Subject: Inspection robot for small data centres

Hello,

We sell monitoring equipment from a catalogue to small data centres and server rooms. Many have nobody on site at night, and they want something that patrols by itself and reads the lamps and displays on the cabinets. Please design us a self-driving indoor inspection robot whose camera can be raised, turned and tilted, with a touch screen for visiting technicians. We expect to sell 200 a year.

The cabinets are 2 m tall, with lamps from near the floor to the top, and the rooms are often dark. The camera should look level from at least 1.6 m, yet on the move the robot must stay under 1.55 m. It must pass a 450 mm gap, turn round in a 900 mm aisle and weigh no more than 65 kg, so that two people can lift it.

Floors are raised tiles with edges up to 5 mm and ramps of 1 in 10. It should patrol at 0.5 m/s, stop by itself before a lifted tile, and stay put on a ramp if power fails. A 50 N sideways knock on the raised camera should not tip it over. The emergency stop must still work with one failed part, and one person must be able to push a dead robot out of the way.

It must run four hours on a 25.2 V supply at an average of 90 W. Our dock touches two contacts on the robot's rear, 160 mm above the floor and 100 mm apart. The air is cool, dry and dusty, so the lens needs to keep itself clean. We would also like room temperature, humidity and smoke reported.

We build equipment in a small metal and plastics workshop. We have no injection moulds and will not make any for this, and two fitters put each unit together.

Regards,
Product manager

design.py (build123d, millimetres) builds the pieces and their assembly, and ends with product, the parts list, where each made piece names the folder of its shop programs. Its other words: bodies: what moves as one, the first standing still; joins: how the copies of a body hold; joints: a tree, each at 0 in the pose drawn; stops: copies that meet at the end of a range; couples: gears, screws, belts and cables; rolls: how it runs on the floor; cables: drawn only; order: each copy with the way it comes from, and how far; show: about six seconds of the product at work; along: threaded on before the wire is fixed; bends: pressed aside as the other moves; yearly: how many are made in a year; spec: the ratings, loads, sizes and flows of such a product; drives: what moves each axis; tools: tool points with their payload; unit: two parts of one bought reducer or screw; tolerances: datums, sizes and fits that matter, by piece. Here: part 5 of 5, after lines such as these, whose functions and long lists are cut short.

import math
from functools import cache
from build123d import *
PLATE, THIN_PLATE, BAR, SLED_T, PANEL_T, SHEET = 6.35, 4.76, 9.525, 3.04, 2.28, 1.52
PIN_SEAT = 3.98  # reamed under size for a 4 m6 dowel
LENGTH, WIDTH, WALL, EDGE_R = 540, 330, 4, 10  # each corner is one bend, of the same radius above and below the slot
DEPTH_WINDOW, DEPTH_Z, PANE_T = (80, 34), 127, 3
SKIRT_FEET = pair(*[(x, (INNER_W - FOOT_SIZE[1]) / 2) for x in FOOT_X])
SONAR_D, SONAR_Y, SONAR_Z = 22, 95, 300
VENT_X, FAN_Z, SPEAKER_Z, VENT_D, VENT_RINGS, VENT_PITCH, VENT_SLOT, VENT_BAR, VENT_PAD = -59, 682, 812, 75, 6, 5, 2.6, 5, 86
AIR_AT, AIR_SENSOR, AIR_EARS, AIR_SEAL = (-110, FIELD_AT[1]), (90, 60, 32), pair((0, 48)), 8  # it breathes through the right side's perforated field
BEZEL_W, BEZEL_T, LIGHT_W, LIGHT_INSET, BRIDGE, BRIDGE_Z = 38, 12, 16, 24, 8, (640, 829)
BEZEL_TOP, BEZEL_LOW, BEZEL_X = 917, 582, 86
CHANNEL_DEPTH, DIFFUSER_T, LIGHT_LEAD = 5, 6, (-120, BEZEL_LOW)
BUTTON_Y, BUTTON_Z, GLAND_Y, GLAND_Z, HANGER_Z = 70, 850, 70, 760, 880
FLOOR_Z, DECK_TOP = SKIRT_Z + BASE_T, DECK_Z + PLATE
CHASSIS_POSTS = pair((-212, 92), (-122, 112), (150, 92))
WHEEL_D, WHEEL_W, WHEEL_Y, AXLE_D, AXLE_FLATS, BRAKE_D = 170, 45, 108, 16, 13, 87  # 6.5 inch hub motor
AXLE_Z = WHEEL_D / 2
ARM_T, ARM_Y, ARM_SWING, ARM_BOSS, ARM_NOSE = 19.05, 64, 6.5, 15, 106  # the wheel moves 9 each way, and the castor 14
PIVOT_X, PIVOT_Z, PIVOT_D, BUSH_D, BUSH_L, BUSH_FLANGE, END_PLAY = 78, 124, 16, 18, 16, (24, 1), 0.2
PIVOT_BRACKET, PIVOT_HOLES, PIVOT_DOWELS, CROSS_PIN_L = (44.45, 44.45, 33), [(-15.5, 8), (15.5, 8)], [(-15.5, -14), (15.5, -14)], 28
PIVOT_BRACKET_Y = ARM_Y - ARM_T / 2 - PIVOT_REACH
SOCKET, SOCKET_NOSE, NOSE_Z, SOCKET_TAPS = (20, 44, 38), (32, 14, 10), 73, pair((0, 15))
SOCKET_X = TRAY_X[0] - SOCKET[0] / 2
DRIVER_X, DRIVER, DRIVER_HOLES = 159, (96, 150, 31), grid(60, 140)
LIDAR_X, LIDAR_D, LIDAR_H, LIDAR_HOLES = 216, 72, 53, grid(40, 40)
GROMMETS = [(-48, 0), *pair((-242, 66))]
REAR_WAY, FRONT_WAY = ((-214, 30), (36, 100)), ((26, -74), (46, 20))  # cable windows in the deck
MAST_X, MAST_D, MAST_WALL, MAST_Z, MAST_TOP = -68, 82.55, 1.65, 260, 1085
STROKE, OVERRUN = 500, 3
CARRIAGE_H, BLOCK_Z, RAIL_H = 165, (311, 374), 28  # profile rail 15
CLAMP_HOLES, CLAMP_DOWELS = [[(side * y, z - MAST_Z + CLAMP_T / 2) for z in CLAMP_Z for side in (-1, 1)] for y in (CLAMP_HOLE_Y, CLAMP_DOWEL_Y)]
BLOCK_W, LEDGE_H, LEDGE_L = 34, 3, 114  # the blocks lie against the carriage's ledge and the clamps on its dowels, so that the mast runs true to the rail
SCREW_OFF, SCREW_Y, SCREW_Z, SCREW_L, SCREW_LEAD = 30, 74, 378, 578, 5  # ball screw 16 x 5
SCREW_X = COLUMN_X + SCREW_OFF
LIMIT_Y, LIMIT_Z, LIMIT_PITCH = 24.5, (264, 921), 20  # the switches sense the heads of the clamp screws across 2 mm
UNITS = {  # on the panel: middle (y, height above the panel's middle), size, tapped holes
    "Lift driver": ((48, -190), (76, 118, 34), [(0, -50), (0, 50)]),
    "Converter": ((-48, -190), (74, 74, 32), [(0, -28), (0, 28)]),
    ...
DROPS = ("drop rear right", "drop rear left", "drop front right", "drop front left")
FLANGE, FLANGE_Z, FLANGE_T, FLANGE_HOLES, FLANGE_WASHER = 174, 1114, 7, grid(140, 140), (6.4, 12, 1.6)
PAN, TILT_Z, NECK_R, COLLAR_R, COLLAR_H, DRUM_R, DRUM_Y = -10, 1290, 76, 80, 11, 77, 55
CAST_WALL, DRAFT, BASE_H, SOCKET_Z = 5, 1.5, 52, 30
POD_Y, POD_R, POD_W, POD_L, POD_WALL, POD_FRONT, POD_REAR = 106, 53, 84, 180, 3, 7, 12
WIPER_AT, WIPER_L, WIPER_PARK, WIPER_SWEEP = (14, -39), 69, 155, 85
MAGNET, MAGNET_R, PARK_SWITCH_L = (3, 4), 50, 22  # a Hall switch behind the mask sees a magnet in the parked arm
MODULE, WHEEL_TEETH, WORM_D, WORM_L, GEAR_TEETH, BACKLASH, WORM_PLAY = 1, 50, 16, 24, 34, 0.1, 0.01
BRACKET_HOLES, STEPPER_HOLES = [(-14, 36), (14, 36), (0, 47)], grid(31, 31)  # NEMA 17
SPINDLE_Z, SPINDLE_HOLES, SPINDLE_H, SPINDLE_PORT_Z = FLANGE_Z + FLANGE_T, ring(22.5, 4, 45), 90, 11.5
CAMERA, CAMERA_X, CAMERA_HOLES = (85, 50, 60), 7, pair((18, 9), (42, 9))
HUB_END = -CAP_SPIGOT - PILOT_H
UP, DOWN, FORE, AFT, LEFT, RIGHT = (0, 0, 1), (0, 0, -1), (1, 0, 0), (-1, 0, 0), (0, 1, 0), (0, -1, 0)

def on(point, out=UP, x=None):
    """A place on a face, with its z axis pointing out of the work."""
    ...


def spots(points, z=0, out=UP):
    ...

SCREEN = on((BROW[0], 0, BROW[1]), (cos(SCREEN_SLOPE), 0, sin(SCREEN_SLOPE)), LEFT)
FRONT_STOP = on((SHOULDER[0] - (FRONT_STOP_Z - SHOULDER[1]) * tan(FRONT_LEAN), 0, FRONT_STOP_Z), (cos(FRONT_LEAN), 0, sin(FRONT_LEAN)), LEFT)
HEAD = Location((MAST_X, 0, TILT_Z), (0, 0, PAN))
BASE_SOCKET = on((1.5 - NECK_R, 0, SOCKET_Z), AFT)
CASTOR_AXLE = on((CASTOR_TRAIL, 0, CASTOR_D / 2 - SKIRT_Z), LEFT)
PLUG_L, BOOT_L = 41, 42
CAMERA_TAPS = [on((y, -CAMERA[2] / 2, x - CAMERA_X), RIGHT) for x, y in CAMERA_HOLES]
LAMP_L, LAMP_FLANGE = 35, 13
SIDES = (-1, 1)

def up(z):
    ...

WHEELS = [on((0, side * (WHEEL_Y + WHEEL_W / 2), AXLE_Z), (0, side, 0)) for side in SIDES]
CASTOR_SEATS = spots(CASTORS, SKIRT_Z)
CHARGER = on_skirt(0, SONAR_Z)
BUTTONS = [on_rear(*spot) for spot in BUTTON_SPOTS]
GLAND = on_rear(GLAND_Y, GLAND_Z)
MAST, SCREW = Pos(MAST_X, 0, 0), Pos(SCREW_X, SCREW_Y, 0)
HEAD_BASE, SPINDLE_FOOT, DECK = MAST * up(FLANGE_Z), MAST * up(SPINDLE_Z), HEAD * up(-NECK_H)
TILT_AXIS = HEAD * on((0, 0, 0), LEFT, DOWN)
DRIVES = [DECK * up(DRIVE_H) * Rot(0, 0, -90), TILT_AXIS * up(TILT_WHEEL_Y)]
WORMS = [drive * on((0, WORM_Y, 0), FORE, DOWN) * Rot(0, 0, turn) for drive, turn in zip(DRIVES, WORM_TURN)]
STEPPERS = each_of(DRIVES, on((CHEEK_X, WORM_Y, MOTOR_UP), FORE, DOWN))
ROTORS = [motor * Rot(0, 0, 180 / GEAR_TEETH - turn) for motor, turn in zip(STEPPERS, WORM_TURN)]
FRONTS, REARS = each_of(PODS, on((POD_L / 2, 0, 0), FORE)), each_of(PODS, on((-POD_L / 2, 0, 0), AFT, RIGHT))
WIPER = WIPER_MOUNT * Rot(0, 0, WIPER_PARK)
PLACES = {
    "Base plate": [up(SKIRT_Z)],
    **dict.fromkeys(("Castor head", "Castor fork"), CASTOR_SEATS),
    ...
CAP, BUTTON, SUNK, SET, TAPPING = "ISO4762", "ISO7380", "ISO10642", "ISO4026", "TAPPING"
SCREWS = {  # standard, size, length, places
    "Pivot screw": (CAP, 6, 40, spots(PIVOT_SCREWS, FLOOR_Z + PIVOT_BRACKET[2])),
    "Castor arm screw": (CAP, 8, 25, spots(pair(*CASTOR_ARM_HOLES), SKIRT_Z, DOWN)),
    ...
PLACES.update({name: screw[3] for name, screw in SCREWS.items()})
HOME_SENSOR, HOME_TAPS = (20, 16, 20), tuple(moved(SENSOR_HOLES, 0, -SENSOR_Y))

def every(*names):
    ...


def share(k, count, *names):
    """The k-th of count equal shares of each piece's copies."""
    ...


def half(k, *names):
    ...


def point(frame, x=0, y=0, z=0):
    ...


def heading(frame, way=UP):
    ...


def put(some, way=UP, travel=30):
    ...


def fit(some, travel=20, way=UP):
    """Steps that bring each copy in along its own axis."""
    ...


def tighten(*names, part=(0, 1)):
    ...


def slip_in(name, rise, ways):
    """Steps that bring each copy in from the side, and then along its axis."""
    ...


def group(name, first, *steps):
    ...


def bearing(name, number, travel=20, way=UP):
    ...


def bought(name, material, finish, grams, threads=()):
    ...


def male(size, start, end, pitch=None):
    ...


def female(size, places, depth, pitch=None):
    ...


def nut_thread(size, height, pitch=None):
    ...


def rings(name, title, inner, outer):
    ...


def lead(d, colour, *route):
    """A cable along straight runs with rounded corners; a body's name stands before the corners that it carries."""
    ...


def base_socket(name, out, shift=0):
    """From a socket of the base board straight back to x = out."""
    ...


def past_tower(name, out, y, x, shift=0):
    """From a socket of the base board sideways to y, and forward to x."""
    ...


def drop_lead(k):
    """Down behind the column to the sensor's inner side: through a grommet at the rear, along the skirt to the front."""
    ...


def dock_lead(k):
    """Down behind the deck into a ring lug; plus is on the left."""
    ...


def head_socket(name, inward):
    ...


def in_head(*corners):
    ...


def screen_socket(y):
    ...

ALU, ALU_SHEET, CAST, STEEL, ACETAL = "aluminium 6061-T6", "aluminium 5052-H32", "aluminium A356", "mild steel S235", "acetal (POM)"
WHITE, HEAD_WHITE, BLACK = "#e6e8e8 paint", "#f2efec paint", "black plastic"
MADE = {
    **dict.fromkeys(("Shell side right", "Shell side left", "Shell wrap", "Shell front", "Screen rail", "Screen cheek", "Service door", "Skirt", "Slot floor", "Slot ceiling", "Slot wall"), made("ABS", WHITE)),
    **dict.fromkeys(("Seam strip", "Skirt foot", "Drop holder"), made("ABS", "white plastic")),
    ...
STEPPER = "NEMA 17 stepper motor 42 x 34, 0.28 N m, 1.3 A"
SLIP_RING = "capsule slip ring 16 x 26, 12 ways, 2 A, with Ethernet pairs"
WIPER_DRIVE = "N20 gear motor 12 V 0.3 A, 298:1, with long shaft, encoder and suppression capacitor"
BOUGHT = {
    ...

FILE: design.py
    **rings("Tilt", "ball bearing 6904, 20 x 37 x 9, sealed", 13, 24),
    **rings("Worm", "flanged ball bearing F698, 8 x 19 x 6", 2.5, 5.5),
    "Pan circlip": {**bought("bore circlip DIN 472 47 x 1.75", "spring steel", "blackened steel", 7), "flexible": True},
    "Pan seal": bought("rotary shaft seal 35 x 47 x 7, type A, nbr", "rubber NBR", "black rubber", 9),
    "Tilt seal": bought("rotary shaft seal 20 x 35 x 7, type A, nbr", "rubber NBR", "black rubber", 7),
    "Shim ring": bought("shim ring DIN 988 20 x 26 x 1", "spring steel", "steel", 1.7),
    "Wave spring": bought("crest-to-crest wave spring 20.4 x 25, free height 9, 40 N at 6", "spring steel", "steel", 2),
    "Pan wave spring": bought("crest-to-crest wave spring 42.4 x 46.8, free height 8, 150 N at 4", "spring steel", "steel", 4),
    "Wheel key": bought("parallel key DIN6885 A 4 x 4 x 10, steel C45", "steel C45", "steel", 1.1),
    "Pan lock nut": bought("thin lock nut M25 x 1.5", "brass C360", "nickel", 8, nut_thread(25, 3.5, 1.5)),
    "Slip ring": bought(SLIP_RING, "ABS", BLACK, 9),
    "Slip ring rotor": bought(SLIP_RING, "ABS", BLACK, 4),
    "Turret pin": {"bought": "ISO2338 4x12"},
    **{name: bought(f"hardened dowel pin 4 m6 x {length}, steel, ISO 8734", "hardened steel, 60 HRC", "ground steel", length / 10)
       for name, length in (("Flag pin", 12), ("Hub pin", 12), ("Stop pin", 16), ("Cross pin", CROSS_PIN_L), ("Pivot dowel", 12), ("Clamp dowel", 12))},
    "Worm clip": {"bought": "DIN6799 6"},
    "Stepper": bought(STEPPER, "electrical steel M400-50A", "black paint", 165, female(3, spots(STEPPER_HOLES), 5)),
    "Stepper rotor": bought(STEPPER, "electrical steel M400-50A", "steel", 55),
    "Home sensor": bought("optical home sensor switch, 3.3 V 0.1 W", "PBT-GF30", BLACK, 8, female(3, spots(HOME_TAPS, 0, DOWN), 6)),
    "Zoom camera": bought("network block camera, 30x zoom, 12 V 4 W", ALU, "black paint", 270, female(3, CAMERA_TAPS, 5)),
    "Infrared lamp": bought("infrared LED lamp, 7 emitters with lenses and heat sink, 12 V 6 W", ALU, "aluminium", 190),
    "Camera window": bought("toughened window glass 76 x 98 x 2, cut to shape, with a slot for the wiper", "glass", "clear", 33),
    "Lamp window": bought("toughened window glass 76 x 98 x 2, cut to shape", "glass", "clear", 33),
    "Wiper motor": bought(WIPER_DRIVE, STEEL, "steel", 13, female(1.6, spots([(-4.5, 0), (4.5, 0)]), 2.5)),
    "Wiper shaft": bought(WIPER_DRIVE, STEEL, "steel", 1),
    "Wiper magnet": {"bought": "MAGNET 3x4"},
    "Park switch": bought("Hall switch in a threaded barrel M4 x 22, either pole, 3 mT, open collector, 3.3 V 0.01 W", "stainless steel 303", "stainless steel", 2, [male(4, 0, -PARK_SWITCH_L)]),
    "Park switch nut": {"bought": "ISO4035 M4"},
    **{name: {"bought": f"{standard} {'' if standard == TAPPING else 'M'}{size}x{length}", **({"finish": "stainless steel"} if standard in (BUTTON, SUNK) or name == "Flange screw" else {})}
       for name, (standard, size, length, _) in SCREWS.items()},
}

HANDS, AXES = ("right", "left"), ("pan", "tilt")
BODIES = {
    "chassis": [],
    **{f"{hand} rocker": half(k, "Pivot shaft", "Swing arm", "Cross pin", "Axle cap", "Axle screw", "Hub motor stator", "Hub motor brake", "Castor arm", "Castor arm screw") + share(k + 2, 4, "Castor head", "Castor nut")
       for k, hand in enumerate(HANDS)},
    **{f"{hand} wheel": half(k, "Hub motor rotor", "Hub motor cover", "Drive tyre") for k, hand in enumerate(HANDS)},
    **{f"castor {k + 1}": share(k, 4, "Castor fork", "Castor axle") for k in range(4)},
    **{f"castor wheel {k + 1}": share(k, 4, "Castor hub", "Castor tyre") for k in range(4)},
    "lift screw": every("Ball screw", "Thrust bearing inner ring", "Top bearing inner ring", "Screw lock nut", "Coupling", "Coupling set screw", "Lift motor rotor"),
    "lift": every("Rail block", "Carriage plate", "Block screw", "Clamp dowel", "Mast clamp", "Nut clamp", "Clamp screw", "Pinch screw", "Mast key screw", "Ball nut", "Ball nut screw", "Mast", "Mast plug", "Plug screw", "Mast plate", "Mast plate screw",
                  "Flange screw", "Flange washer", "Head base", "Head socket", "Head plug", "Head plug boot", "Pan spindle", "Spindle screw", "Pan bearing inner ring", "Pan sleeve", "Pan collar", "Pan lock nut", "Slip ring")
    + half(0, "Worm wheel", "Wheel key", "Flag pin", "Wheel set screw"),
    "pan": every("Pan deck", "Pan bearing outer ring", "Pan spacer", "Pan wave spring", "Pan circlip", "Pan seal", "Slip ring rotor", "Turret", "Turret pin", "Turret screw", "Worm bracket", "Bracket screw", "Worm bearing outer ring", "Stepper",
                 "Stepper screw", "Home sensor", "Sensor screw", "Drive cap", "Board cap", "Drum screw", "Stop pin", "Tilt bearing outer ring", "Tilt seal", "Head standoff", "Head board", "Head board screw"),
    "tilt": every("Tilt shaft", "Shim ring", "Wave spring", "Shaft cable bush", "Tilt bearing inner ring", "Housing tube", "Housing hub", "Hub pin", "Hub screw", "Hub pinch screw", "Blanking screw", "Housing stud", "Housing rear", "Rear screw", "Front screw", "Camera front", "Camera mask", "Camera window",
                  "Lamp front", "Lamp mask", "Lamp window", "Camera sled", "Sled screw", "Zoom camera", "Camera screw", "Infrared lamp", "Lamp screw", "Wiper motor", "Wiper motor screw", "Park switch", "Park switch nut")
    + half(1, "Worm wheel", "Wheel key", "Flag pin", "Wheel set screw"),
    **{f"{axis} worm": half(k, "Worm", "Worm bearing inner ring", "Worm clip") + share(k, 4, "Spur gear", "Gear set screw") for k, axis in enumerate(AXES)},
    **{f"{axis} rotor": half(k, "Stepper rotor") + share(k + 2, 4, "Spur gear", "Gear set screw") for k, axis in enumerate(AXES)},
    "wiper": every("Wiper shaft", "Wiper arm", "Wiper blade", "Wiper magnet", "Wiper set screw"),
}


def joined(how, some, to):
    """Each copy to its share of the others."""
    some, to = [every(names) if isinstance(names, str) else names for names in (some, to)]
    return [[copy, to[k * len(to) // len(some)], how] for k, copy in enumerate(some)]


BEZELS, SHELL_SIDES = every("Light bezel right", "Light bezel left"), every("Shell side right", "Shell side left")
# "glue" is solvent cement between ABS or acrylic pieces, the adhesive back of foam and LED strips, and silicone under glass and slip ring
# "press" is also said of heat-set inserts, clinched nuts, and bearing rings whose transition fit is drawn size on size
JOINS = [
    *joined("glue", [SHELL_SIDES[0], "Screen rail-1", *every("Screen cheek"), *every("Cover block")[3:]], "Shell wrap"),
    *joined("glue", [SHELL_SIDES[0], "Screen rail-2", *every("Screen cheek"), *every("Cover block")[:3]], "Shell front"),
    *[[rail, cheek, "glue"] for rail in every("Screen rail") for cheek in every("Screen cheek")],
    *joined("press", "Cover insert", "Cover block"),
    *joined("glue", "Air seal", "Shell side right"),
    *joined("glue", "LED strip", SHELL_SIDES),
    *[join for name in ("Diffuser low", "Diffuser middle", "Diffuser high") for join in joined("glue", name, BEZELS)],
    *joined("glue", every("Slot floor", "Slot ceiling", "Seam strip", "Skirt foot", "Depth window"), "Skirt"),
    *joined("glue", "Slot wall", "Slot floor"),
    *joined("glue", every("Slot wall", "Drop holder"), "Slot ceiling"),
    *joined("glue", "Ultrasonic sensor", "Skirt"),
    *joined("press", "Foot insert", "Skirt foot"),
    *joined("press", "Door insert", "Shell wrap"),
    *joined("press", "Crank plug", "Shell wrap"),
    *joined("press", "Hanger nut", "Shell hanger"),
    *joined("press", "Pivot bush", "Pivot bracket"),
    *joined("press", "Pivot dowel", "Pivot bracket"),
    *joined("press", "Clamp dowel", "Carriage plate"),
    *joined("press", "Cross pin", "Swing arm"),
    *joined("press", "Cross pin", "Pivot shaft"),
    *joined("press", half(0, "Stop ring"), "Limit screw"),
    *joined("glue", half(1, "Stop ring"), "Base plate"),
    *joined("snap", "Lead grommet", "Base plate"),
    *joined("press", "Shaft cable bush", "Tilt shaft"),
    *joined("glue", share(0, 3, "Foam pad"), "Battery gate"),
    *joined("glue", every("Foam pad")[2:], "Screen clamp"),
    *joined("snap", "Worm clip", "Worm"),
    *joined("clamp", every("Mast clamp", "Nut clamp"), "Mast"),
    *joined("clamp", "Housing hub", "Tilt shaft"),
    *joined("press", "Top bearing inner ring", "Ball screw"),
    *joined("press", "Pan seal", "Pan deck"),
    *joined("snap", "Pan circlip", "Pan deck"),
    *joined("press", "Tilt seal", every("Drive cap", "Board cap")),
    *joined("press", half(0, "Tilt bearing inner ring"), "Tilt shaft"),
    *joined("press", half(1, "Tilt bearing outer ring"), "Board cap"),
    *joined("press", "Hub pin", "Housing hub"),
    *joined("press", "Worm bearing outer ring", "Worm bracket"),
    *joined("press", "Turret pin", "Pan deck"),
    *joined("press", "Stop pin", "Drive cap"),
    *joined("press", "Flag pin", "Worm wheel"),
    *joined("glue", "Slip ring", "Pan spindle"),
    *[[f"{name} {a}-1", f"{name} {b}-1", "glue"] for name in ("Camera", "Lamp") for a, b in (("mask", "front"), ("window", "mask"))],
    *joined("glue", every("Wiper blade", "Wiper magnet"), "Wiper arm"),
]


def hinge(name, carrier, frame, way=UP, **more):
    return {"name": name, "type": "hinge", "on": carrier, "moves": name, "at": point(frame), "axis": heading(frame, way), **more}


JOINTS = [
    *[hinge(f"{hand} rocker", "chassis", on((PIVOT_X, side * PIVOT_BRACKET_Y, PIVOT_Z), LEFT), range=[-ARM_SWING, ARM_SWING]) for hand, side in zip(HANDS, SIDES)],
    *[hinge(f"{hand} wheel", f"{hand} rocker", on(point(wheel), LEFT)) for hand, wheel in zip(HANDS, WHEELS)],
    *[hinge(f"castor {k + 1}", carrier, CASTOR_SEATS[k]) for k, carrier in enumerate(("chassis", "chassis", "right rocker", "left rocker"))],
    *[hinge(f"castor wheel {k + 1}", f"castor {k + 1}", seat * CASTOR_AXLE) for k, seat in enumerate(CASTOR_SEATS)],
    {"name": "lift", "type": "slide", "on": "chassis", "moves": "lift", "at": [MAST_X, 0, MAST_Z], "axis": list(UP), "range": [-OVERRUN, STROKE + OVERRUN]},
    hinge("lift screw", "chassis", SCREW * up(SCREW_Z)),
    hinge("pan", "lift", DECK),
    hinge("tilt", "pan", TILT_AXIS, range=[-90, 90]),
    *[hinge(f"{axis} {part}", "pan", frame) for part, frames in (("worm", WORMS), ("rotor", ROTORS)) for axis, frame in zip(AXES, frames)],
    hinge("wiper", "tilt", WIPER, range=[-WIPER_SWEEP, 0]),
]


def castor_steps(k):
    return [*put(share(k, 4, "Castor head", "Castor fork", "Castor axle", "Castor hub", "Castor tyre"), DOWN), *put(f"Castor nut-{k + 1}")]


def rocker_steps(k):
    hand, outward = HANDS[k], (RIGHT, LEFT)[k]
    return [*group(f"{hand} pivot", f"Pivot bracket-{k + 1}", fit(half(k, "Pivot bush", "Pivot dowel"), 18), fit(half(k, "Pivot shaft"), 70, DOWN)),
            *put(f"@{hand} pivot"), *tighten("Pivot screw", part=(k, 2)),
            *group(f"{hand} suspension", f"Swing arm-{k + 1}", put(half(k, "Hub motor stator", "Hub motor brake", "Hub motor rotor", "Hub motor cover", "Drive tyre"), DOWN, 120),
                   put(f"Axle cap-{k + 1}", DOWN), tighten("Axle screw", part=(k, 2))),
            *put(f"@{hand} suspension", outward, 110), *fit(half(k, "Cross pin"), CROSS_PIN_L + 1),
            *group(f"{hand} castor arm", f"Castor arm-{k + 1}", castor_steps(k + 2)), *put(f"@{hand} castor arm", DOWN), *tighten("Castor arm screw", part=(k, 2)),
            *group(f"{hand} limit", f"Limit screw-{k + 1}", put(f"Stop ring-{k + 1}", UP, 70)), *put(f"@{hand} limit", DOWN, 70)]


def worm_drive_steps(k):
    gears = [f"Spur gear-{k + 1}"], [f"Spur gear-{k + 3}"]
    return group(f"{AXES[k]} drive", f"Worm bracket-{k + 1}", fit(half(k, "Worm"), 90), bearing("Worm", 2 * k + 1), bearing("Worm", 2 * k + 2), fit(half(k, "Worm clip"), 10, AFT),
                 put(half(k, "Stepper", "Stepper rotor"), heading(STEPPERS[k], DOWN), 22), tighten("Stepper screw", part=(k, 2)),
                 *[fit(gear) for gear in gears], tighten("Gear set screw", part=(k, 4)), tighten("Gear set screw", part=(k + 2, 4)))


def worm_drive_on(k):
    """The wheel goes on its shaft, over the key."""
    return [*fit(half(k, "Wheel key"), 6), *group(f"{AXES[k]} wheel", f"Worm wheel-{k + 1}", fit(half(k, "Flag pin"))), *put(f"@{AXES[k]} wheel", heading(DRIVES[k], (UP, DOWN)[k]), (30, 65)[k])]


def worm_mesh(k):
    return [*put(f"@{AXES[k]} drive", heading(DRIVES[k], LEFT), 70), *tighten("Bracket screw", part=(k, 2)), *put(half(k, "Home sensor"), heading(DRIVES[k], RIGHT), 50), *tighten("Sensor screw", part=(k, 2))]


def housing_steps(k):
    return [*group(f"{HANDS[k]} hub", f"Housing hub-{k + 1}", fit(half(k, "Hub pin"), 14)),
            *group(f"{HANDS[k]} housing", f"Housing tube-{k + 1}", put(f"@{HANDS[k]} hub", heading(HEAD, FORE), 115), tighten("Hub screw", "Blanking screw", part=(k, 2)), fit(half(k, "Housing stud"), 8))]


ORDER = [
    {"put": ["Base plate-1"]}, *fit(every("Lead grommet"), 14),
    *castor_steps(0), *castor_steps(1),
    *put(every("Chassis post")), *tighten("Chassis screw"), *put(half(1, "Stop ring"), DOWN),
    *put("Battery socket-1", DOWN), *tighten("Socket screw"), *put("Battery tray-1", DOWN, 80), *tighten("Tray screw"), *put(every("Gate post"), DOWN), *tighten("Gate post screw"),
    *rocker_steps(0), *rocker_steps(1),
    *put("Wheel driver-1"), *tighten("Driver screw with thread lock"),
    *group("depth sensor", "Depth bracket-1", fit(every("Depth camera")), tighten("Depth camera screw")), *put("@depth sensor"), *tighten("Depth bracket screw"),
    *[step for k, name in enumerate(DROPS[:2]) for step in (*group(name, f"Drop bracket-{k + 1}", fit(share(k, 4, "Drop sensor")), tighten("Drop sensor screw", part=(k, 2))), *put(f"@{name}", DOWN))],
    *tighten("Drop bracket screw"),

    *group("carriage", "Carriage plate-1", fit(every("Clamp dowel"), 10), put(every("Mast clamp", "Nut clamp"), FORE), tighten("Clamp screw")),
    *group("fixed bearing", "Screw housing-1", bearing("Thrust", 1), bearing("Thrust", 2), put("Bearing retainer-1"), tighten("Retainer screw")),
    *group("lift motor", "Motor mount-1", put(every("Lift motor", "Lift motor rotor"), DOWN), tighten("Lift motor screw")),
    *[step for k, name in enumerate(("lower stop", "upper stop")) for step in group(name, f"Stop block-{k + 1}", fit(half(k, "Buffer"), 12))],
    *group("lift", "Lift column-1", put("Lift rail-1", FORE), tighten("Rail screw"), put(every("Limit switch"), FORE), tighten("Limit switch screw"), put(every("Rail block"), DOWN, 140), put("@carriage", FORE), tighten("Block screw"),
           put(every("Ball screw", "Ball nut"), DOWN, 580), tighten("Ball nut screw"),
           put("Screw housing-2"), bearing("Top", 1), tighten("Housing screw", part=(1, 2)),  # pressed on by its inner ring, while the screw's bare drive end stands on the anvil
           put("@fixed bearing", DOWN, 60), put("Screw lock nut-1", DOWN, 40), tighten("Housing screw", part=(0, 2)), put("Coupling-1", DOWN), put("@lift motor", DOWN),
           tighten("Mount screw", "Coupling set screw"), put("@lower stop", FORE, 50), put("@upper stop", FORE, 50), tighten("Stop screw"),
           fit(every("Board standoff"), 8)),
    *group("equipment", "Equipment panel-1", put(every(*UNITS), FORE), tighten("Unit screw")),
    *group("hanger", "Shell hanger-1", fit(every("Hanger nut"), 5)),
    *group("tower", "Deck-1", put("Lidar-1"), tighten("Lidar screw"), put("@lift"), put(every("Tower post")), put(every("Hammer nut"), UP, 700), put("Top plate-1"),
           tighten("Column screw", "Tower screw"), put("Guide bush-1"), *[fit(every(name)) for name in ("Guide washer", "Guide spring", "Guide screw with thread lock")],
           put("Mast-1", UP, 760), tighten("Mast key screw", "Pinch screw"), put("Mast wiper-1", UP, 90),
           put("Tower brace-1", RIGHT), put("Tower brace-2", LEFT), put("@equipment", FORE), tighten("Slot screw"), put("Base board-1", AFT), tighten("Base board screw"), put("@hanger", AFT), tighten("Hanger foot screw")),
    *put("@tower", UP, 90), *slip_in("Deck screw", 17, [(0, y) for _, y in CHASSIS_POSTS]),

    *[step for k, name in enumerate(DROPS[2:]) for step in group(name, f"Drop holder-{k + 1}", fit(share(k + 2, 4, "Drop sensor")), tighten("Drop holder screw", part=(k, 2)))],
    *group("slot ceiling", "Slot ceiling-1", *[put(f"@{name}") for name in DROPS[2:]]),
    *group("skirt", "Skirt-1", put("Slot floor-1", DOWN, 100), put("Slot wall-1", UP, 160), put("@slot ceiling", UP, 110), fit(every("Seam strip")), put(every("Skirt foot"), DOWN), fit(every("Foot insert"), 10),
           put("Depth window-1", FORE), fit(every("Ultrasonic sensor")), put("Contact block-1", AFT), put(every("Charging contact"), AFT), tighten("Contact screw"),
           *[fit(every(name), 25) for name in ("Contact washer", "Contact nut", "Terminal sleeve", "Ring lug", "Terminal washer", "Terminal nut", "Charger socket", "Charger socket nut")]),
    *put("@skirt", UP, 1000), *slip_in("Foot screw", -17, [(0, y) for _, y in SKIRT_FEET]),  # with the front castors swung aside
    *[step for k, (hand, way) in enumerate(zip(HANDS, (RIGHT, LEFT))) for step in group(
        f"{hand} side", SHELL_SIDES[k], put(f"LED strip-{k + 1}", way), put(BEZELS[k], way), put(half(k, "Diffuser low", "Diffuser middle", "Diffuser high"), way), tighten("Bezel screw", part=(k, 2)),
        fit(half(k, "Fan", "Speaker")), tighten("Fan screw", "Speaker screw", part=(k, 2)), *[fit(every("Air seal")), fit(every("Air sensor box")), tighten("Air sensor screw")] * (hand == "right"))],
    *group("screen clamp", "Screen clamp-1", fit(every("Foam pad")[2:])),
    *group("screen", "Screen cheek-1", put(every("Screen rail"), heading(SCREEN, AFT)), put("Screen cheek-2", heading(SCREEN, AFT)), fit(every("Touch screen"), 25, DOWN), put("@screen clamp", heading(SCREEN, DOWN), 20), tighten("Screen screw")),
    *group("shell", "Shell wrap-1", put("@screen", DOWN, 50), put("Shell front-1", FORE), fit(every("Door insert"), 6), fit(every("Emergency stop button", "Key switch", "Brake release button", "Cable gland", "Crank plug")), fit(every("Switch block", "Gland nut")),
           put("@right side", RIGHT, 50), put(every("Cover block"), LEFT), fit(every("Cover insert"), 10)),
    # The shell's leads are plugged in, and the units on the panel are serviced, through its open left side.
    *put("@shell", UP, 740), *tighten("Hanger screw"), *put("@left side", LEFT, 50), *tighten("Cover screw"), *put("Service door-1", AFT), *tighten("Door screw"),
    *put("Mast plug-1", UP, 45), *tighten("Plug screw"), *put("Mast plate-1"), *tighten("Mast plate screw"),

    *worm_drive_steps(0), *worm_drive_steps(1), *housing_steps(0), *housing_steps(1),
    *group("tilt shaft", "Tilt shaft-1", worm_drive_on(1), tighten("Wheel set screw", part=(1, 2)), bearing("Tilt", 1, 45, DOWN), fit(every("Shaft cable bush"), 8), fit(every("Shim ring"), 50), fit(every("Wave spring"), 50)),
    *group("tilt", "Drive cap-1", fit(half(0, "Tilt seal"), 10, DOWN), fit(every("Stop pin"), 12), put("@tilt shaft", heading(TILT_AXIS), 50), worm_mesh(1)),
    *group("head board", "Board cap-1", fit(half(1, "Tilt seal"), 10, DOWN), bearing("Tilt", 2), fit(every("Head standoff"), 8), fit(every("Head board")), tighten("Head board screw")),
    *group("camera", "Camera sled-1", put("Zoom camera-1"), tighten("Camera screw"), fit(half(0, "Housing rear")), tighten("Sled screw")),
    *group("camera front", "Camera front-1", put(every("Wiper motor", "Wiper shaft"), heading(HEAD, AFT)), tighten("Wiper motor screw"), fit(every("Park switch"), 6, DOWN), fit(every("Park switch nut"), 25)),
    *group("lamp front", "Lamp front-1", fit(every("Infrared lamp"), 10, DOWN), fit(every("Lamp screw"), 40)),
    *group("head base", "Head base-1", fit(every("Head socket"), 12)),
    *group("wiper", "Wiper arm-1", fit(every("Wiper blade", "Wiper magnet"), 10)),
    *group("head", "Pan deck-1", bearing("Pan", 2, 50, DOWN), put("Pan wave spring-1", DOWN, 40), put(every("Pan spacer", "Pan sleeve"), DOWN, 40), bearing("Pan", 1, 25, DOWN), put("Pan circlip-1", DOWN, 15), put("Pan seal-1", DOWN, 10), put("Pan spindle-1", DOWN, 80),
           put("Pan collar-1"), worm_drive_on(0), put("Pan lock nut-1"), tighten("Wheel set screw", part=(0, 2)), put(every("Slip ring", "Slip ring rotor")), worm_mesh(0), put(every("Turret pin")), put("Turret-1", UP, 90), tighten("Turret screw"),
           put("@tilt", heading(TILT_AXIS, DOWN), 140), put("@head board", heading(TILT_AXIS), 50), tighten("Drum screw"),
           put("@head base", DOWN, 50), tighten("Spindle screw"),
           put("@right housing", heading(TILT_AXIS, DOWN)), put("@left housing", heading(TILT_AXIS)), tighten("Hub pinch screw"),
           put("@camera", heading(HEAD, AFT), 185), fit(half(1, "Housing rear")), put("@camera front", heading(HEAD, FORE), 40), put("@lamp front", heading(HEAD, FORE), 40), tighten("Rear screw", "Front screw"),
           fit(every("Camera mask", "Lamp mask")), fit(every("Camera window", "Lamp window")), put("@wiper", heading(HEAD, FORE)), tighten("Wiper set screw")),
    *put("@head"), *[step for name, rise in (("Flange washer", 5), ("Flange screw", 26)) for step in slip_in(name, rise, [(2 * x, 2 * y) for x, y in FLANGE_HOLES])], *fit(every("Head plug", "Head plug boot"), 12),

    *put("Battery-1", FORE, 280), *group("gate", "Battery gate-1", fit(share(0, 3, "Foam pad"))), *put("@gate", FORE, 45), *tighten("Gate screw"),
]

DRIVER_TOP, BRAKE_TOP, FRONT_WAY_Y, UNIT_X, FUSES_X = FLOOR_Z + DRIVER[2], AXLE_Z + BRAKE_D / 2, FRONT_WAY[0][1], 20, PANEL_T + UNITS["Fuse block"][1][2]
product = {
    "name": "Data center inspection robot",
    "yearly": 200,
    "pieces": {**{name: {"folder": name.lower().replace(" ", "_"), **entry} for name, entry in MADE.items()}, **BOUGHT},
    "bodies": BODIES,
    "joins": JOINS,
    "joints": JOINTS,
    "stops": [
        *[{"joint": f"{hand} rocker", "at": at, "between": [f"Axle cap-{k + 1}", f"Stop ring-{k + first}"]} for k, hand in enumerate(HANDS) for at, first in ((-ARM_SWING, 1), (ARM_SWING, 3))],
        {"joint": "lift", "at": -OVERRUN, "between": ["Carriage plate-1", "Buffer-1"]},
        {"joint": "lift", "at": STROKE + OVERRUN, "between": ["Carriage plate-1", "Buffer-2"]},
    ],
    "couples": [  # worms, spur gears and ball screw run in grease; the worms lock themselves
        {"follows": "lift screw", "drive": "lift", "ratio": -360 / SCREW_LEAD, "between": ["Ball screw-1", "Ball nut-1"], "unit": True},
        *[{"follows": f"{axis} worm", "drive": axis, "ratio": way * WHEEL_TEETH, "between": half(k, "Worm", "Worm wheel")} for k, (axis, way) in enumerate(zip(AXES, (-1, 1)))],
        *[{"follows": f"{axis} rotor", "drive": f"{axis} worm", "ratio": -1, "between": [f"Spur gear-{k + 3}", f"Spur gear-{k + 1}"]} for k, axis in enumerate(AXES)],
    ],
    "bends": [["Wiper blade-1", "Camera window-1"], ["Wiper blade-1", "Camera front-1"]],
    "drives": [
        *[{"joint": f"{hand} wheel", "by": half(k, "Hub motor stator", "Hub motor rotor"), "rated": 4, "peak": 10, "speed": 680, "brake": True} for k, hand in enumerate(HANDS)],
        {"joint": "lift", "by": every("Lift motor", "Lift motor rotor"), "rated": 500, "peak": 1000, "speed": 50, "brake": True},
        *[{"joint": axis, "by": half(k, "Stepper", "Stepper rotor"), "rated": 2, "peak": 4, "speed": speed} for k, (axis, speed) in enumerate(zip(AXES, (80, 60)))],
        {"joint": "wiper", "by": every("Wiper motor", "Wiper shaft"), "rated": 0.03, "peak": 0.12, "speed": 180},
    ],
    "tools": [{"on": "Zoom camera-1", "at": point(FRONTS[0]), "payload_kg": 0}],

    "rolls": {"along": list(FORE), "wheels": [*[[f"{hand} wheel", f"Drive tyre-{k + 1}"] for k, hand in enumerate(HANDS)], *[[f"castor wheel {k + 1}", f"Castor tyre-{k + 1}"] for k in range(4)]]},
    # Rails. Battery 25.2 V 20 Ah (21 V empty, 29.4 V full), 30 A fuse on the base board. Only drivers and converters lie on the pack's voltage; every coil, fan, light and sensor has a regulated rail.
    #   The dock charges at 29.4 V 8 A through the contacts, a 10 A fuse and an ideal diode; a 3 A hand charger through its socket, a 5 A fuse and a diode. Both work with the key off or the pack flat, and are dead when not in use.
    #   Motor rail 25.2 V 25 A, precharged, through two relays in series, each on one contact of both stop buttons in series and each watched: wheel driver (2 x 10 A peak), lift driver (4 A, 5 A fuse), head motors (2 A, 3 A fuse).
    #   The wheel brakes (2 x 1.25 A at 12 V) are fed through a separate contact on each relay, the two in series: stop, key or a flat pack lets them close, 6 N m each, and a diode round each relay returns braking current to the pack.
    #   While the release button is held they are open, whatever key, stop button and controller do: it feeds them from the pack or the hand charger (3 A fuse), and the robot is pushed away with about 15 N. The relays don't close while it still feeds the brakes.
    #   Service rail 25.2 V 7.5 A, through the key switch: converter; stop circuit (3 A fuse); head logic (2 A fuse); 12 V 2 A on the base board for fans with LED strips (1.5 A fuse) and for air sensor, drop sensors and limit switches (0.5 A fuse).
    #   12 V 10 A from the converter, through the fuse block: computer (5 A), router, network switch, screen and lidar (2 A each). 5 V 1 A on the base board: its controller and the ultrasonic sensors.
    # Drivers. Hub motors, Hall sensors and encoders: wheel driver. Lift motor, encoder and brake: lift driver. Both drivers listen to the base board's CAN bus.
    #   Wheel brakes, limit switches, drop and ultrasonic sensors, stop and release buttons, fans and LED strips: base board. Depth camera, screen and speakers: computer. Lidar and zoom camera: network switch.
    #   Pan and tilt steppers and wiper motor (motor rail), home sensors, the wiper's encoder and park switch, and lamp (service rail): head board, which makes 12 V and 3.3 V, through head cable and slip ring.
    # Most plugs and the cable ties are left out; the Ethernet pairs part from the head cable at its plug on the base board
    "cables": [
        lead(7, "red", *base_socket("battery", -218), (-218, 70, 160), (-150, 0, 160), (*GROMMETS[0], 160), (*GROMMETS[0], NOSE_Z), (SOCKET_X - SOCKET[0] / 2, 0, NOSE_Z)),
        dock_lead(0), dock_lead(1),
        lead(4, "red", *base_socket("charger", -240), (-240, 0, SONAR_Z), point(CHARGER, z=-10)),
        lead(7, "red", *base_socket("wheels", -231), (-231, 82, 380), (-222, 54, 260), (-222, 54, 170), (-110, 18, 170), (127, 18, 170), (127, 18, DRIVER_TOP)),
        lead(4, "violet", *base_socket("bus", -212), (-212, 100, 560), (-212, 100, 400), (-206, 24, 260), (-206, 24, 170), (-110, -18, 170), (127, -18, 170), (127, -18, DRIVER_TOP)),
        *[lead(6, "black", (127, side * 45, DRIVER_TOP), (127, side * 45, 169), (80, side * 96, 169), f"{hand} rocker", (0, side * 96, 160), (0, side * 96, BRAKE_TOP)) for hand, side in zip(HANDS, SIDES)],
        *[lead(3.5, "yellow", *base_socket("brakes", -204, 2 * side), (-204, 39 + 2 * side, 148), (-110, side * 30, 148), (-24, side * 30, 148), f"{hand} rocker", (-12, side * 86, 152), (-12, side * 86, BRAKE_TOP - 2))
          for hand, side in zip(HANDS, SIDES)],
        lead(5, "red", *past_tower("lift", -206, 128, UNIT_X), (UNIT_X, 128, 360), (UNIT_X, 86, 360)),
        lead(4, "violet", *past_tower("bus", -203, 127, 28, 3), (28, 127, 385), (28, 86, 385)),
        lead(6, "black", (UNIT_X, 86, 305), (UNIT_X, 132, 305), (SCREW_X, 132, 250), (SCREW_X, SCREW_Y + 28.2, 250)),
        lead(3, "grey", *base_socket("limit low", -200), (-200, -40, 520), (-200, -40, 215), (-158, -40, 215), (-158, LIMIT_Y, 215), (-158, LIMIT_Y, LIMIT_Z[0] - 14)),
        lead(3, "grey", *base_socket("limit high", -204), (-204, -44, 600), (-204, -44, 640), (-158, -44, 700), (-158, -44, 965), (-158, LIMIT_Y, 965), (-158, LIMIT_Y, LIMIT_Z[1] + 14)),
        lead(3, "grey", *base_socket("sonar right", -208), (-208, -SONAR_Y, 360), (-215, -SONAR_Y, SONAR_Z), (-252, -SONAR_Y, SONAR_Z)),
        lead(3, "grey", *base_socket("sonar left", -237), (-237, SONAR_Y, 340), (-237, SONAR_Y, SONAR_Z), (-252, SONAR_Y, SONAR_Z)),
        *[drop_lead(k) for k in range(len(DROPS))],
        lead(5, "red", *past_tower("converter", -228, -128, UNIT_X), (UNIT_X, -128, 345), (UNIT_X, -85, 345)),
        lead(4, "grey", *past_tower("computer", -210, -127, 34), (34, -127, 550), (34, -75, 550)),
        lead(3, "grey", *base_socket("air", -199), (-199, -138, 585), (-199, -138, AIR_AT[1]), (AIR_AT[0] - AIR_SENSOR[0] / 2, -138, AIR_AT[1])),
        lead(5, "red", (34.28, -48, 365), (68, -48, 365), (68, -72, 765), (FUSES_X, -72, 765)),
        lead(4, "red", (FUSES_X, -58, 750), (62, -58, 750), (62, -58, 600), (30, -58, 600), (30, -58, 575)),
        *[lead(3, "red", (FUSES_X, y, 750), (56, y, 750), (56, to, 690), (28.28, to, 690)) for y, to in ((-44, -44), (10, 26))],
        lead(3, "red", (FUSES_X, -30, 778), (76, -30, 778), *screen_socket(-30)),
        lead(5, "black", (44, 40, 575), (44, 40, 700), (76, 40, 800), *screen_socket(40)),
        lead(5, "blue", (15, -48, 575), (15, -48, 640)),
        lead(5, "blue", (15, -30, 710), (15, -30, 729), (15, 30, 729), (15, 30, 710)),
        lead(3, "red", (LIDAR_X, 4, DECK_TOP), (LIDAR_X, 4, 153), (140, FRONT_WAY_Y, 153), (26, FRONT_WAY_Y, 153), (26, FRONT_WAY_Y, 280), (58, -100, 305), (58, -100, 778), (58, -58, 778), (FUSES_X, -58, 778)),
        lead(5, "blue", (LIDAR_X, -3, DECK_TOP), (LIDAR_X, -3, 158), (140, FRONT_WAY_Y, 158), (40, FRONT_WAY_Y, 158), (40, FRONT_WAY_Y, 270), (44, -108, 330), (15, -112, 440), (15, -112, 675), (15, -91, 675)),
        lead(4, "black", (254, -45, DEPTH_Z), (254, FRONT_WAY_Y, DEPTH_Z), (190, FRONT_WAY_Y, 148), (12, FRONT_WAY_Y, 148), (12, FRONT_WAY_Y, 270), (10, -100, 310), (30, -100, 470), (30, -75, 470)),
        lead(4, "yellow", *base_socket("stop", -210), (-210, -46, 720), (-203, -46, 786), *[point(BUTTONS[0], 0, y, -32) for y in (-40, -19)]),
        lead(4, "yellow", *[point(BUTTONS[0], 0, y, -25) for y in (19, 40)], (-200, -127, 888), (90, -127, 888), (90, -127, 748), (153, -127, 748), point(FRONT_STOP, -14, 0, -32)),
        lead(4, "blue", *base_socket("release", -240), (-236, 0, 560), (-222, -BUTTON_Y, 670), *[point(BUTTONS[2], 0, y, -32) for y in (-45, -19)]),
        lead(4, "red", *base_socket("key", -234), (-226, 30, 700), *[point(BUTTONS[1], 0, y, -32) for y in (-45, -19)]),
        lead(3, "black", *past_tower("shell", -200, -140, -130), (VENT_X, -140, 616), (VENT_X, -140, FAN_Z - 40)),
        lead(3, "black", *base_socket("shell", -215), (-215, -135, 604), (LIGHT_LEAD[0], -135, BEZEL_LOW), (LIGHT_LEAD[0], -WIDTH / 2, BEZEL_LOW)),
        lead(3, "black", (44, -75, 530), (44, -127, 530), (44, -127, SPEAKER_Z), (VENT_X + 26, -127, SPEAKER_Z)),
        # The three leads of the left side hang in loops, so that it stands 150 off while their in-line plugs are parted.
        lead(3, "black", *base_socket("shell", -218), (-218, 138, 622), (-170, 138, 500), (VENT_X, 138, 500), (VENT_X, 138, FAN_Z - 40)),
        lead(3, "black", *base_socket("shell", -224), (-224, 146, 604), (-200, 146, 480), (LIGHT_LEAD[0], 146, 480), (LIGHT_LEAD[0], 146, BEZEL_LOW), (LIGHT_LEAD[0], WIDTH / 2, BEZEL_LOW)),
        lead(3, "black", (44, 75, 530), (44, 140, 530), (44, 140, 430), (70, 140, 430), (70, 127, SPEAKER_Z), (VENT_X + 26, 127, SPEAKER_Z)),
        lead(5, "blue", *base_socket("head", -210, -6), (-210, -121, 632), (8, -121, 632), (15, -121, 695), (15, -91, 695)),
        # The head cable's loop behind the shell is the lift's slack.
        {"d": 8, "finish": "black rubber", "through": [
            ["lift", point(HEAD_BASE * BASE_SOCKET, z=PLUG_L + BOOT_L), list(AFT)], ["lift", [-296, 0, 1118], [-0.7, 0, -0.7]], ["lift", [-348, 0, 961], list(DOWN)], ["lift", [-314, 0, 734], [0.25, 0.1, -1]],
            ["chassis", [-300, 50, 520], list(LEFT)], ["chassis", [-318, 84, 700], list(UP)], ["chassis", point(GLAND, z=25), heading(GLAND, DOWN)], ["chassis", point(GLAND, z=-8), heading(GLAND, DOWN)],
            ["chassis", [-200, 70, 725], list(DOWN)], ["chassis", [-214, 46, 665], list(DOWN)], ["chassis", base_socket("head", 0)[0], list(FORE)]]},
        # The socket is wired and screwed in first; its lead meets the slip ring's at an in-line plug, with the base lying beside the head, and is then laid round the spindle.
        lead(4, "black", "lift", point(HEAD_BASE * BASE_SOCKET, z=-10), *[point(HEAD_BASE, x, y, SOCKET_Z) for x, y in ((-50, 0), (-34, -42), (38, -42), (38, 42))],
             *[point(SPINDLE_FOOT, x, y, SPINDLE_PORT_Z) for x, y in ((-44, 42), (-44, 0), (0, 0))], point(SPINDLE_FOOT, z=SPINDLE_H - 25)),
        # Each lead of the head board has a loop, and is plugged in with the board cap 60 off its seat.
        lead(4, "black", "pan", *head_socket("slip ring", 18), *in_head((-45, 20, -62), (-45, -15, -62), (0, 0, -52), (0, 0, -72))),
        lead(3, "red", "pan", *head_socket("pan motor", 14), *in_head((60, 18, -22), (58, 22, -62), (33, 22, -55), (33, 8.5, -55))),
        lead(3, "red", "pan", *head_socket("tilt motor", 20), *in_head((0, 12, 60), (-16, -24, 56), (-33, 7, 28), (-33, 7, 8.5))),
        lead(2, "grey", "pan", *head_socket("pan home", 9), *in_head((-56, 24, -80), (-56, -16, -80), (-37, 0, -74), (-37, 0, -94))),
        lead(2, "grey", "pan", *head_socket("tilt home", 25), *in_head((40, 14, 45), (37, -10, 40), (37, -10, 0), (37, -32, 0))),
        # The four leads that enter the tilt shaft each have a loop for its half turn.
        lead(4, "blue", "pan", *head_socket("camera", 58), *in_head((60, -23, 2), (60, 4, 2)), "tilt", *in_head((0, 4, 2), (0, -94, 2), (-40, -94, 2), (-40, -122, 2), (CAMERA_X, -122, 2))),
        lead(2, "red", "pan", *head_socket("wiper", 49), *in_head((60, -14, -4), (60, 2, -2)), "tilt", *in_head((0, 2, -2.5), (0, -87, -2.5), (0, -87, -39), (40, -92, -39), (58, -92, -39))),
        lead(1.5, "grey", "pan", *head_socket("wiper", 45), *in_head((46, -10, 0), (46, 1, 0)), "tilt", *in_head((-3, 1, 0), (-3, -92, -2)), *[point(PLACES["Park switch"][0], z=-PARK_SWITCH_L - z) for z in (75, 0)]),
        lead(3, "red", "pan", *head_socket("lamp", 53), *in_head((52, -18, -6), (52, 6, -1)), "tilt", *in_head((0, 6, -1), (0, POD_Y, -1), (POD_L / 2 - LAMP_L, POD_Y, -1))),
    ],
    "tolerances": {
        "Pan deck": {"general": "ISO 2768-mK", "datums": [[60, 0, 0], [23.5, 0, 4]], "features": [{"at": [23.5, 0, 4], "size": "H7", "ra": 0.8}]},
        "Screw housing": {"general": "ISO 2768-mK", "datums": [[-SCREW_OFF, 0, 4], [14, 0, 14]], "features": [{"at": [14, 0, 14], "size": "H7", "position": 0.05, "ra": 0.8}]},
        **{cap: {"general": "ISO 2768-mK", "datums": [[DRUM_R - 3, 0, 0], [18.5, 0, HUB_END + 4]], "features": [{"at": [18.5, 0, HUB_END + 4], "size": size, "ra": 0.8}]} for cap, size in (("Drive cap", "H7"), ("Board cap", [-0.025, 0]))},  # the second is M7
        "Pivot bracket": {"general": "ISO 2768-mK", "datums": [[0, 0, 0]], "features": [{"at": [BUSH_D / 2, 10, PIVOT_Z - FLOOR_Z], "size": "H7", "position": 0.1}]},
        "Carriage plate": {"general": "ISO 2768-mK", "datums": [[0, CARRIAGE_H / 2, 0], [-BLOCK_W / 2, CARRIAGE_H / 2, -LEDGE_H / 2]], "features": [{"at": [x + PIN_SEAT / 2, y, BAR / 2], "position": 0.05} for x, y in CLAMP_DOWELS]},
        # The pivot brackets are doweled with one bar through both eyes, and the mast's clamps on a mandrel that a jig holds parallel to the carriage's ledge.
        "together": [["Pan deck", "Turret"], ["Swing arm", "Pivot shaft"], ["Base plate", "Pivot bracket"], ["Carriage plate", "Mast clamp"], ["Carriage plate", "Nut clamp"]],
    },
    "order": ORDER,
    "show": [
        {"move": {"roll": 500}, "seconds": 1.5},
        {"light": True, "seconds": 0.3},
        {"move": {"lift": 400, "pan": -80}, "seconds": 1.8},
        {"move": {"tilt": 35}, "seconds": 0.7},
        {"move": {"tilt": -25, "wiper": -WIPER_SWEEP}, "seconds": 0.8},
        {"move": {"lift": 0, "pan": 0, "tilt": 0, "wiper": 0}, "seconds": 1.6},
    ],
    "spec": {"grams": 50000, "size": [None, WIDTH + 2 * BEZEL_T, TILT_Z + DRUM_R], "volts": 25.2, "watts": 90, "run_hours": 4, "use": "indoor"},
}
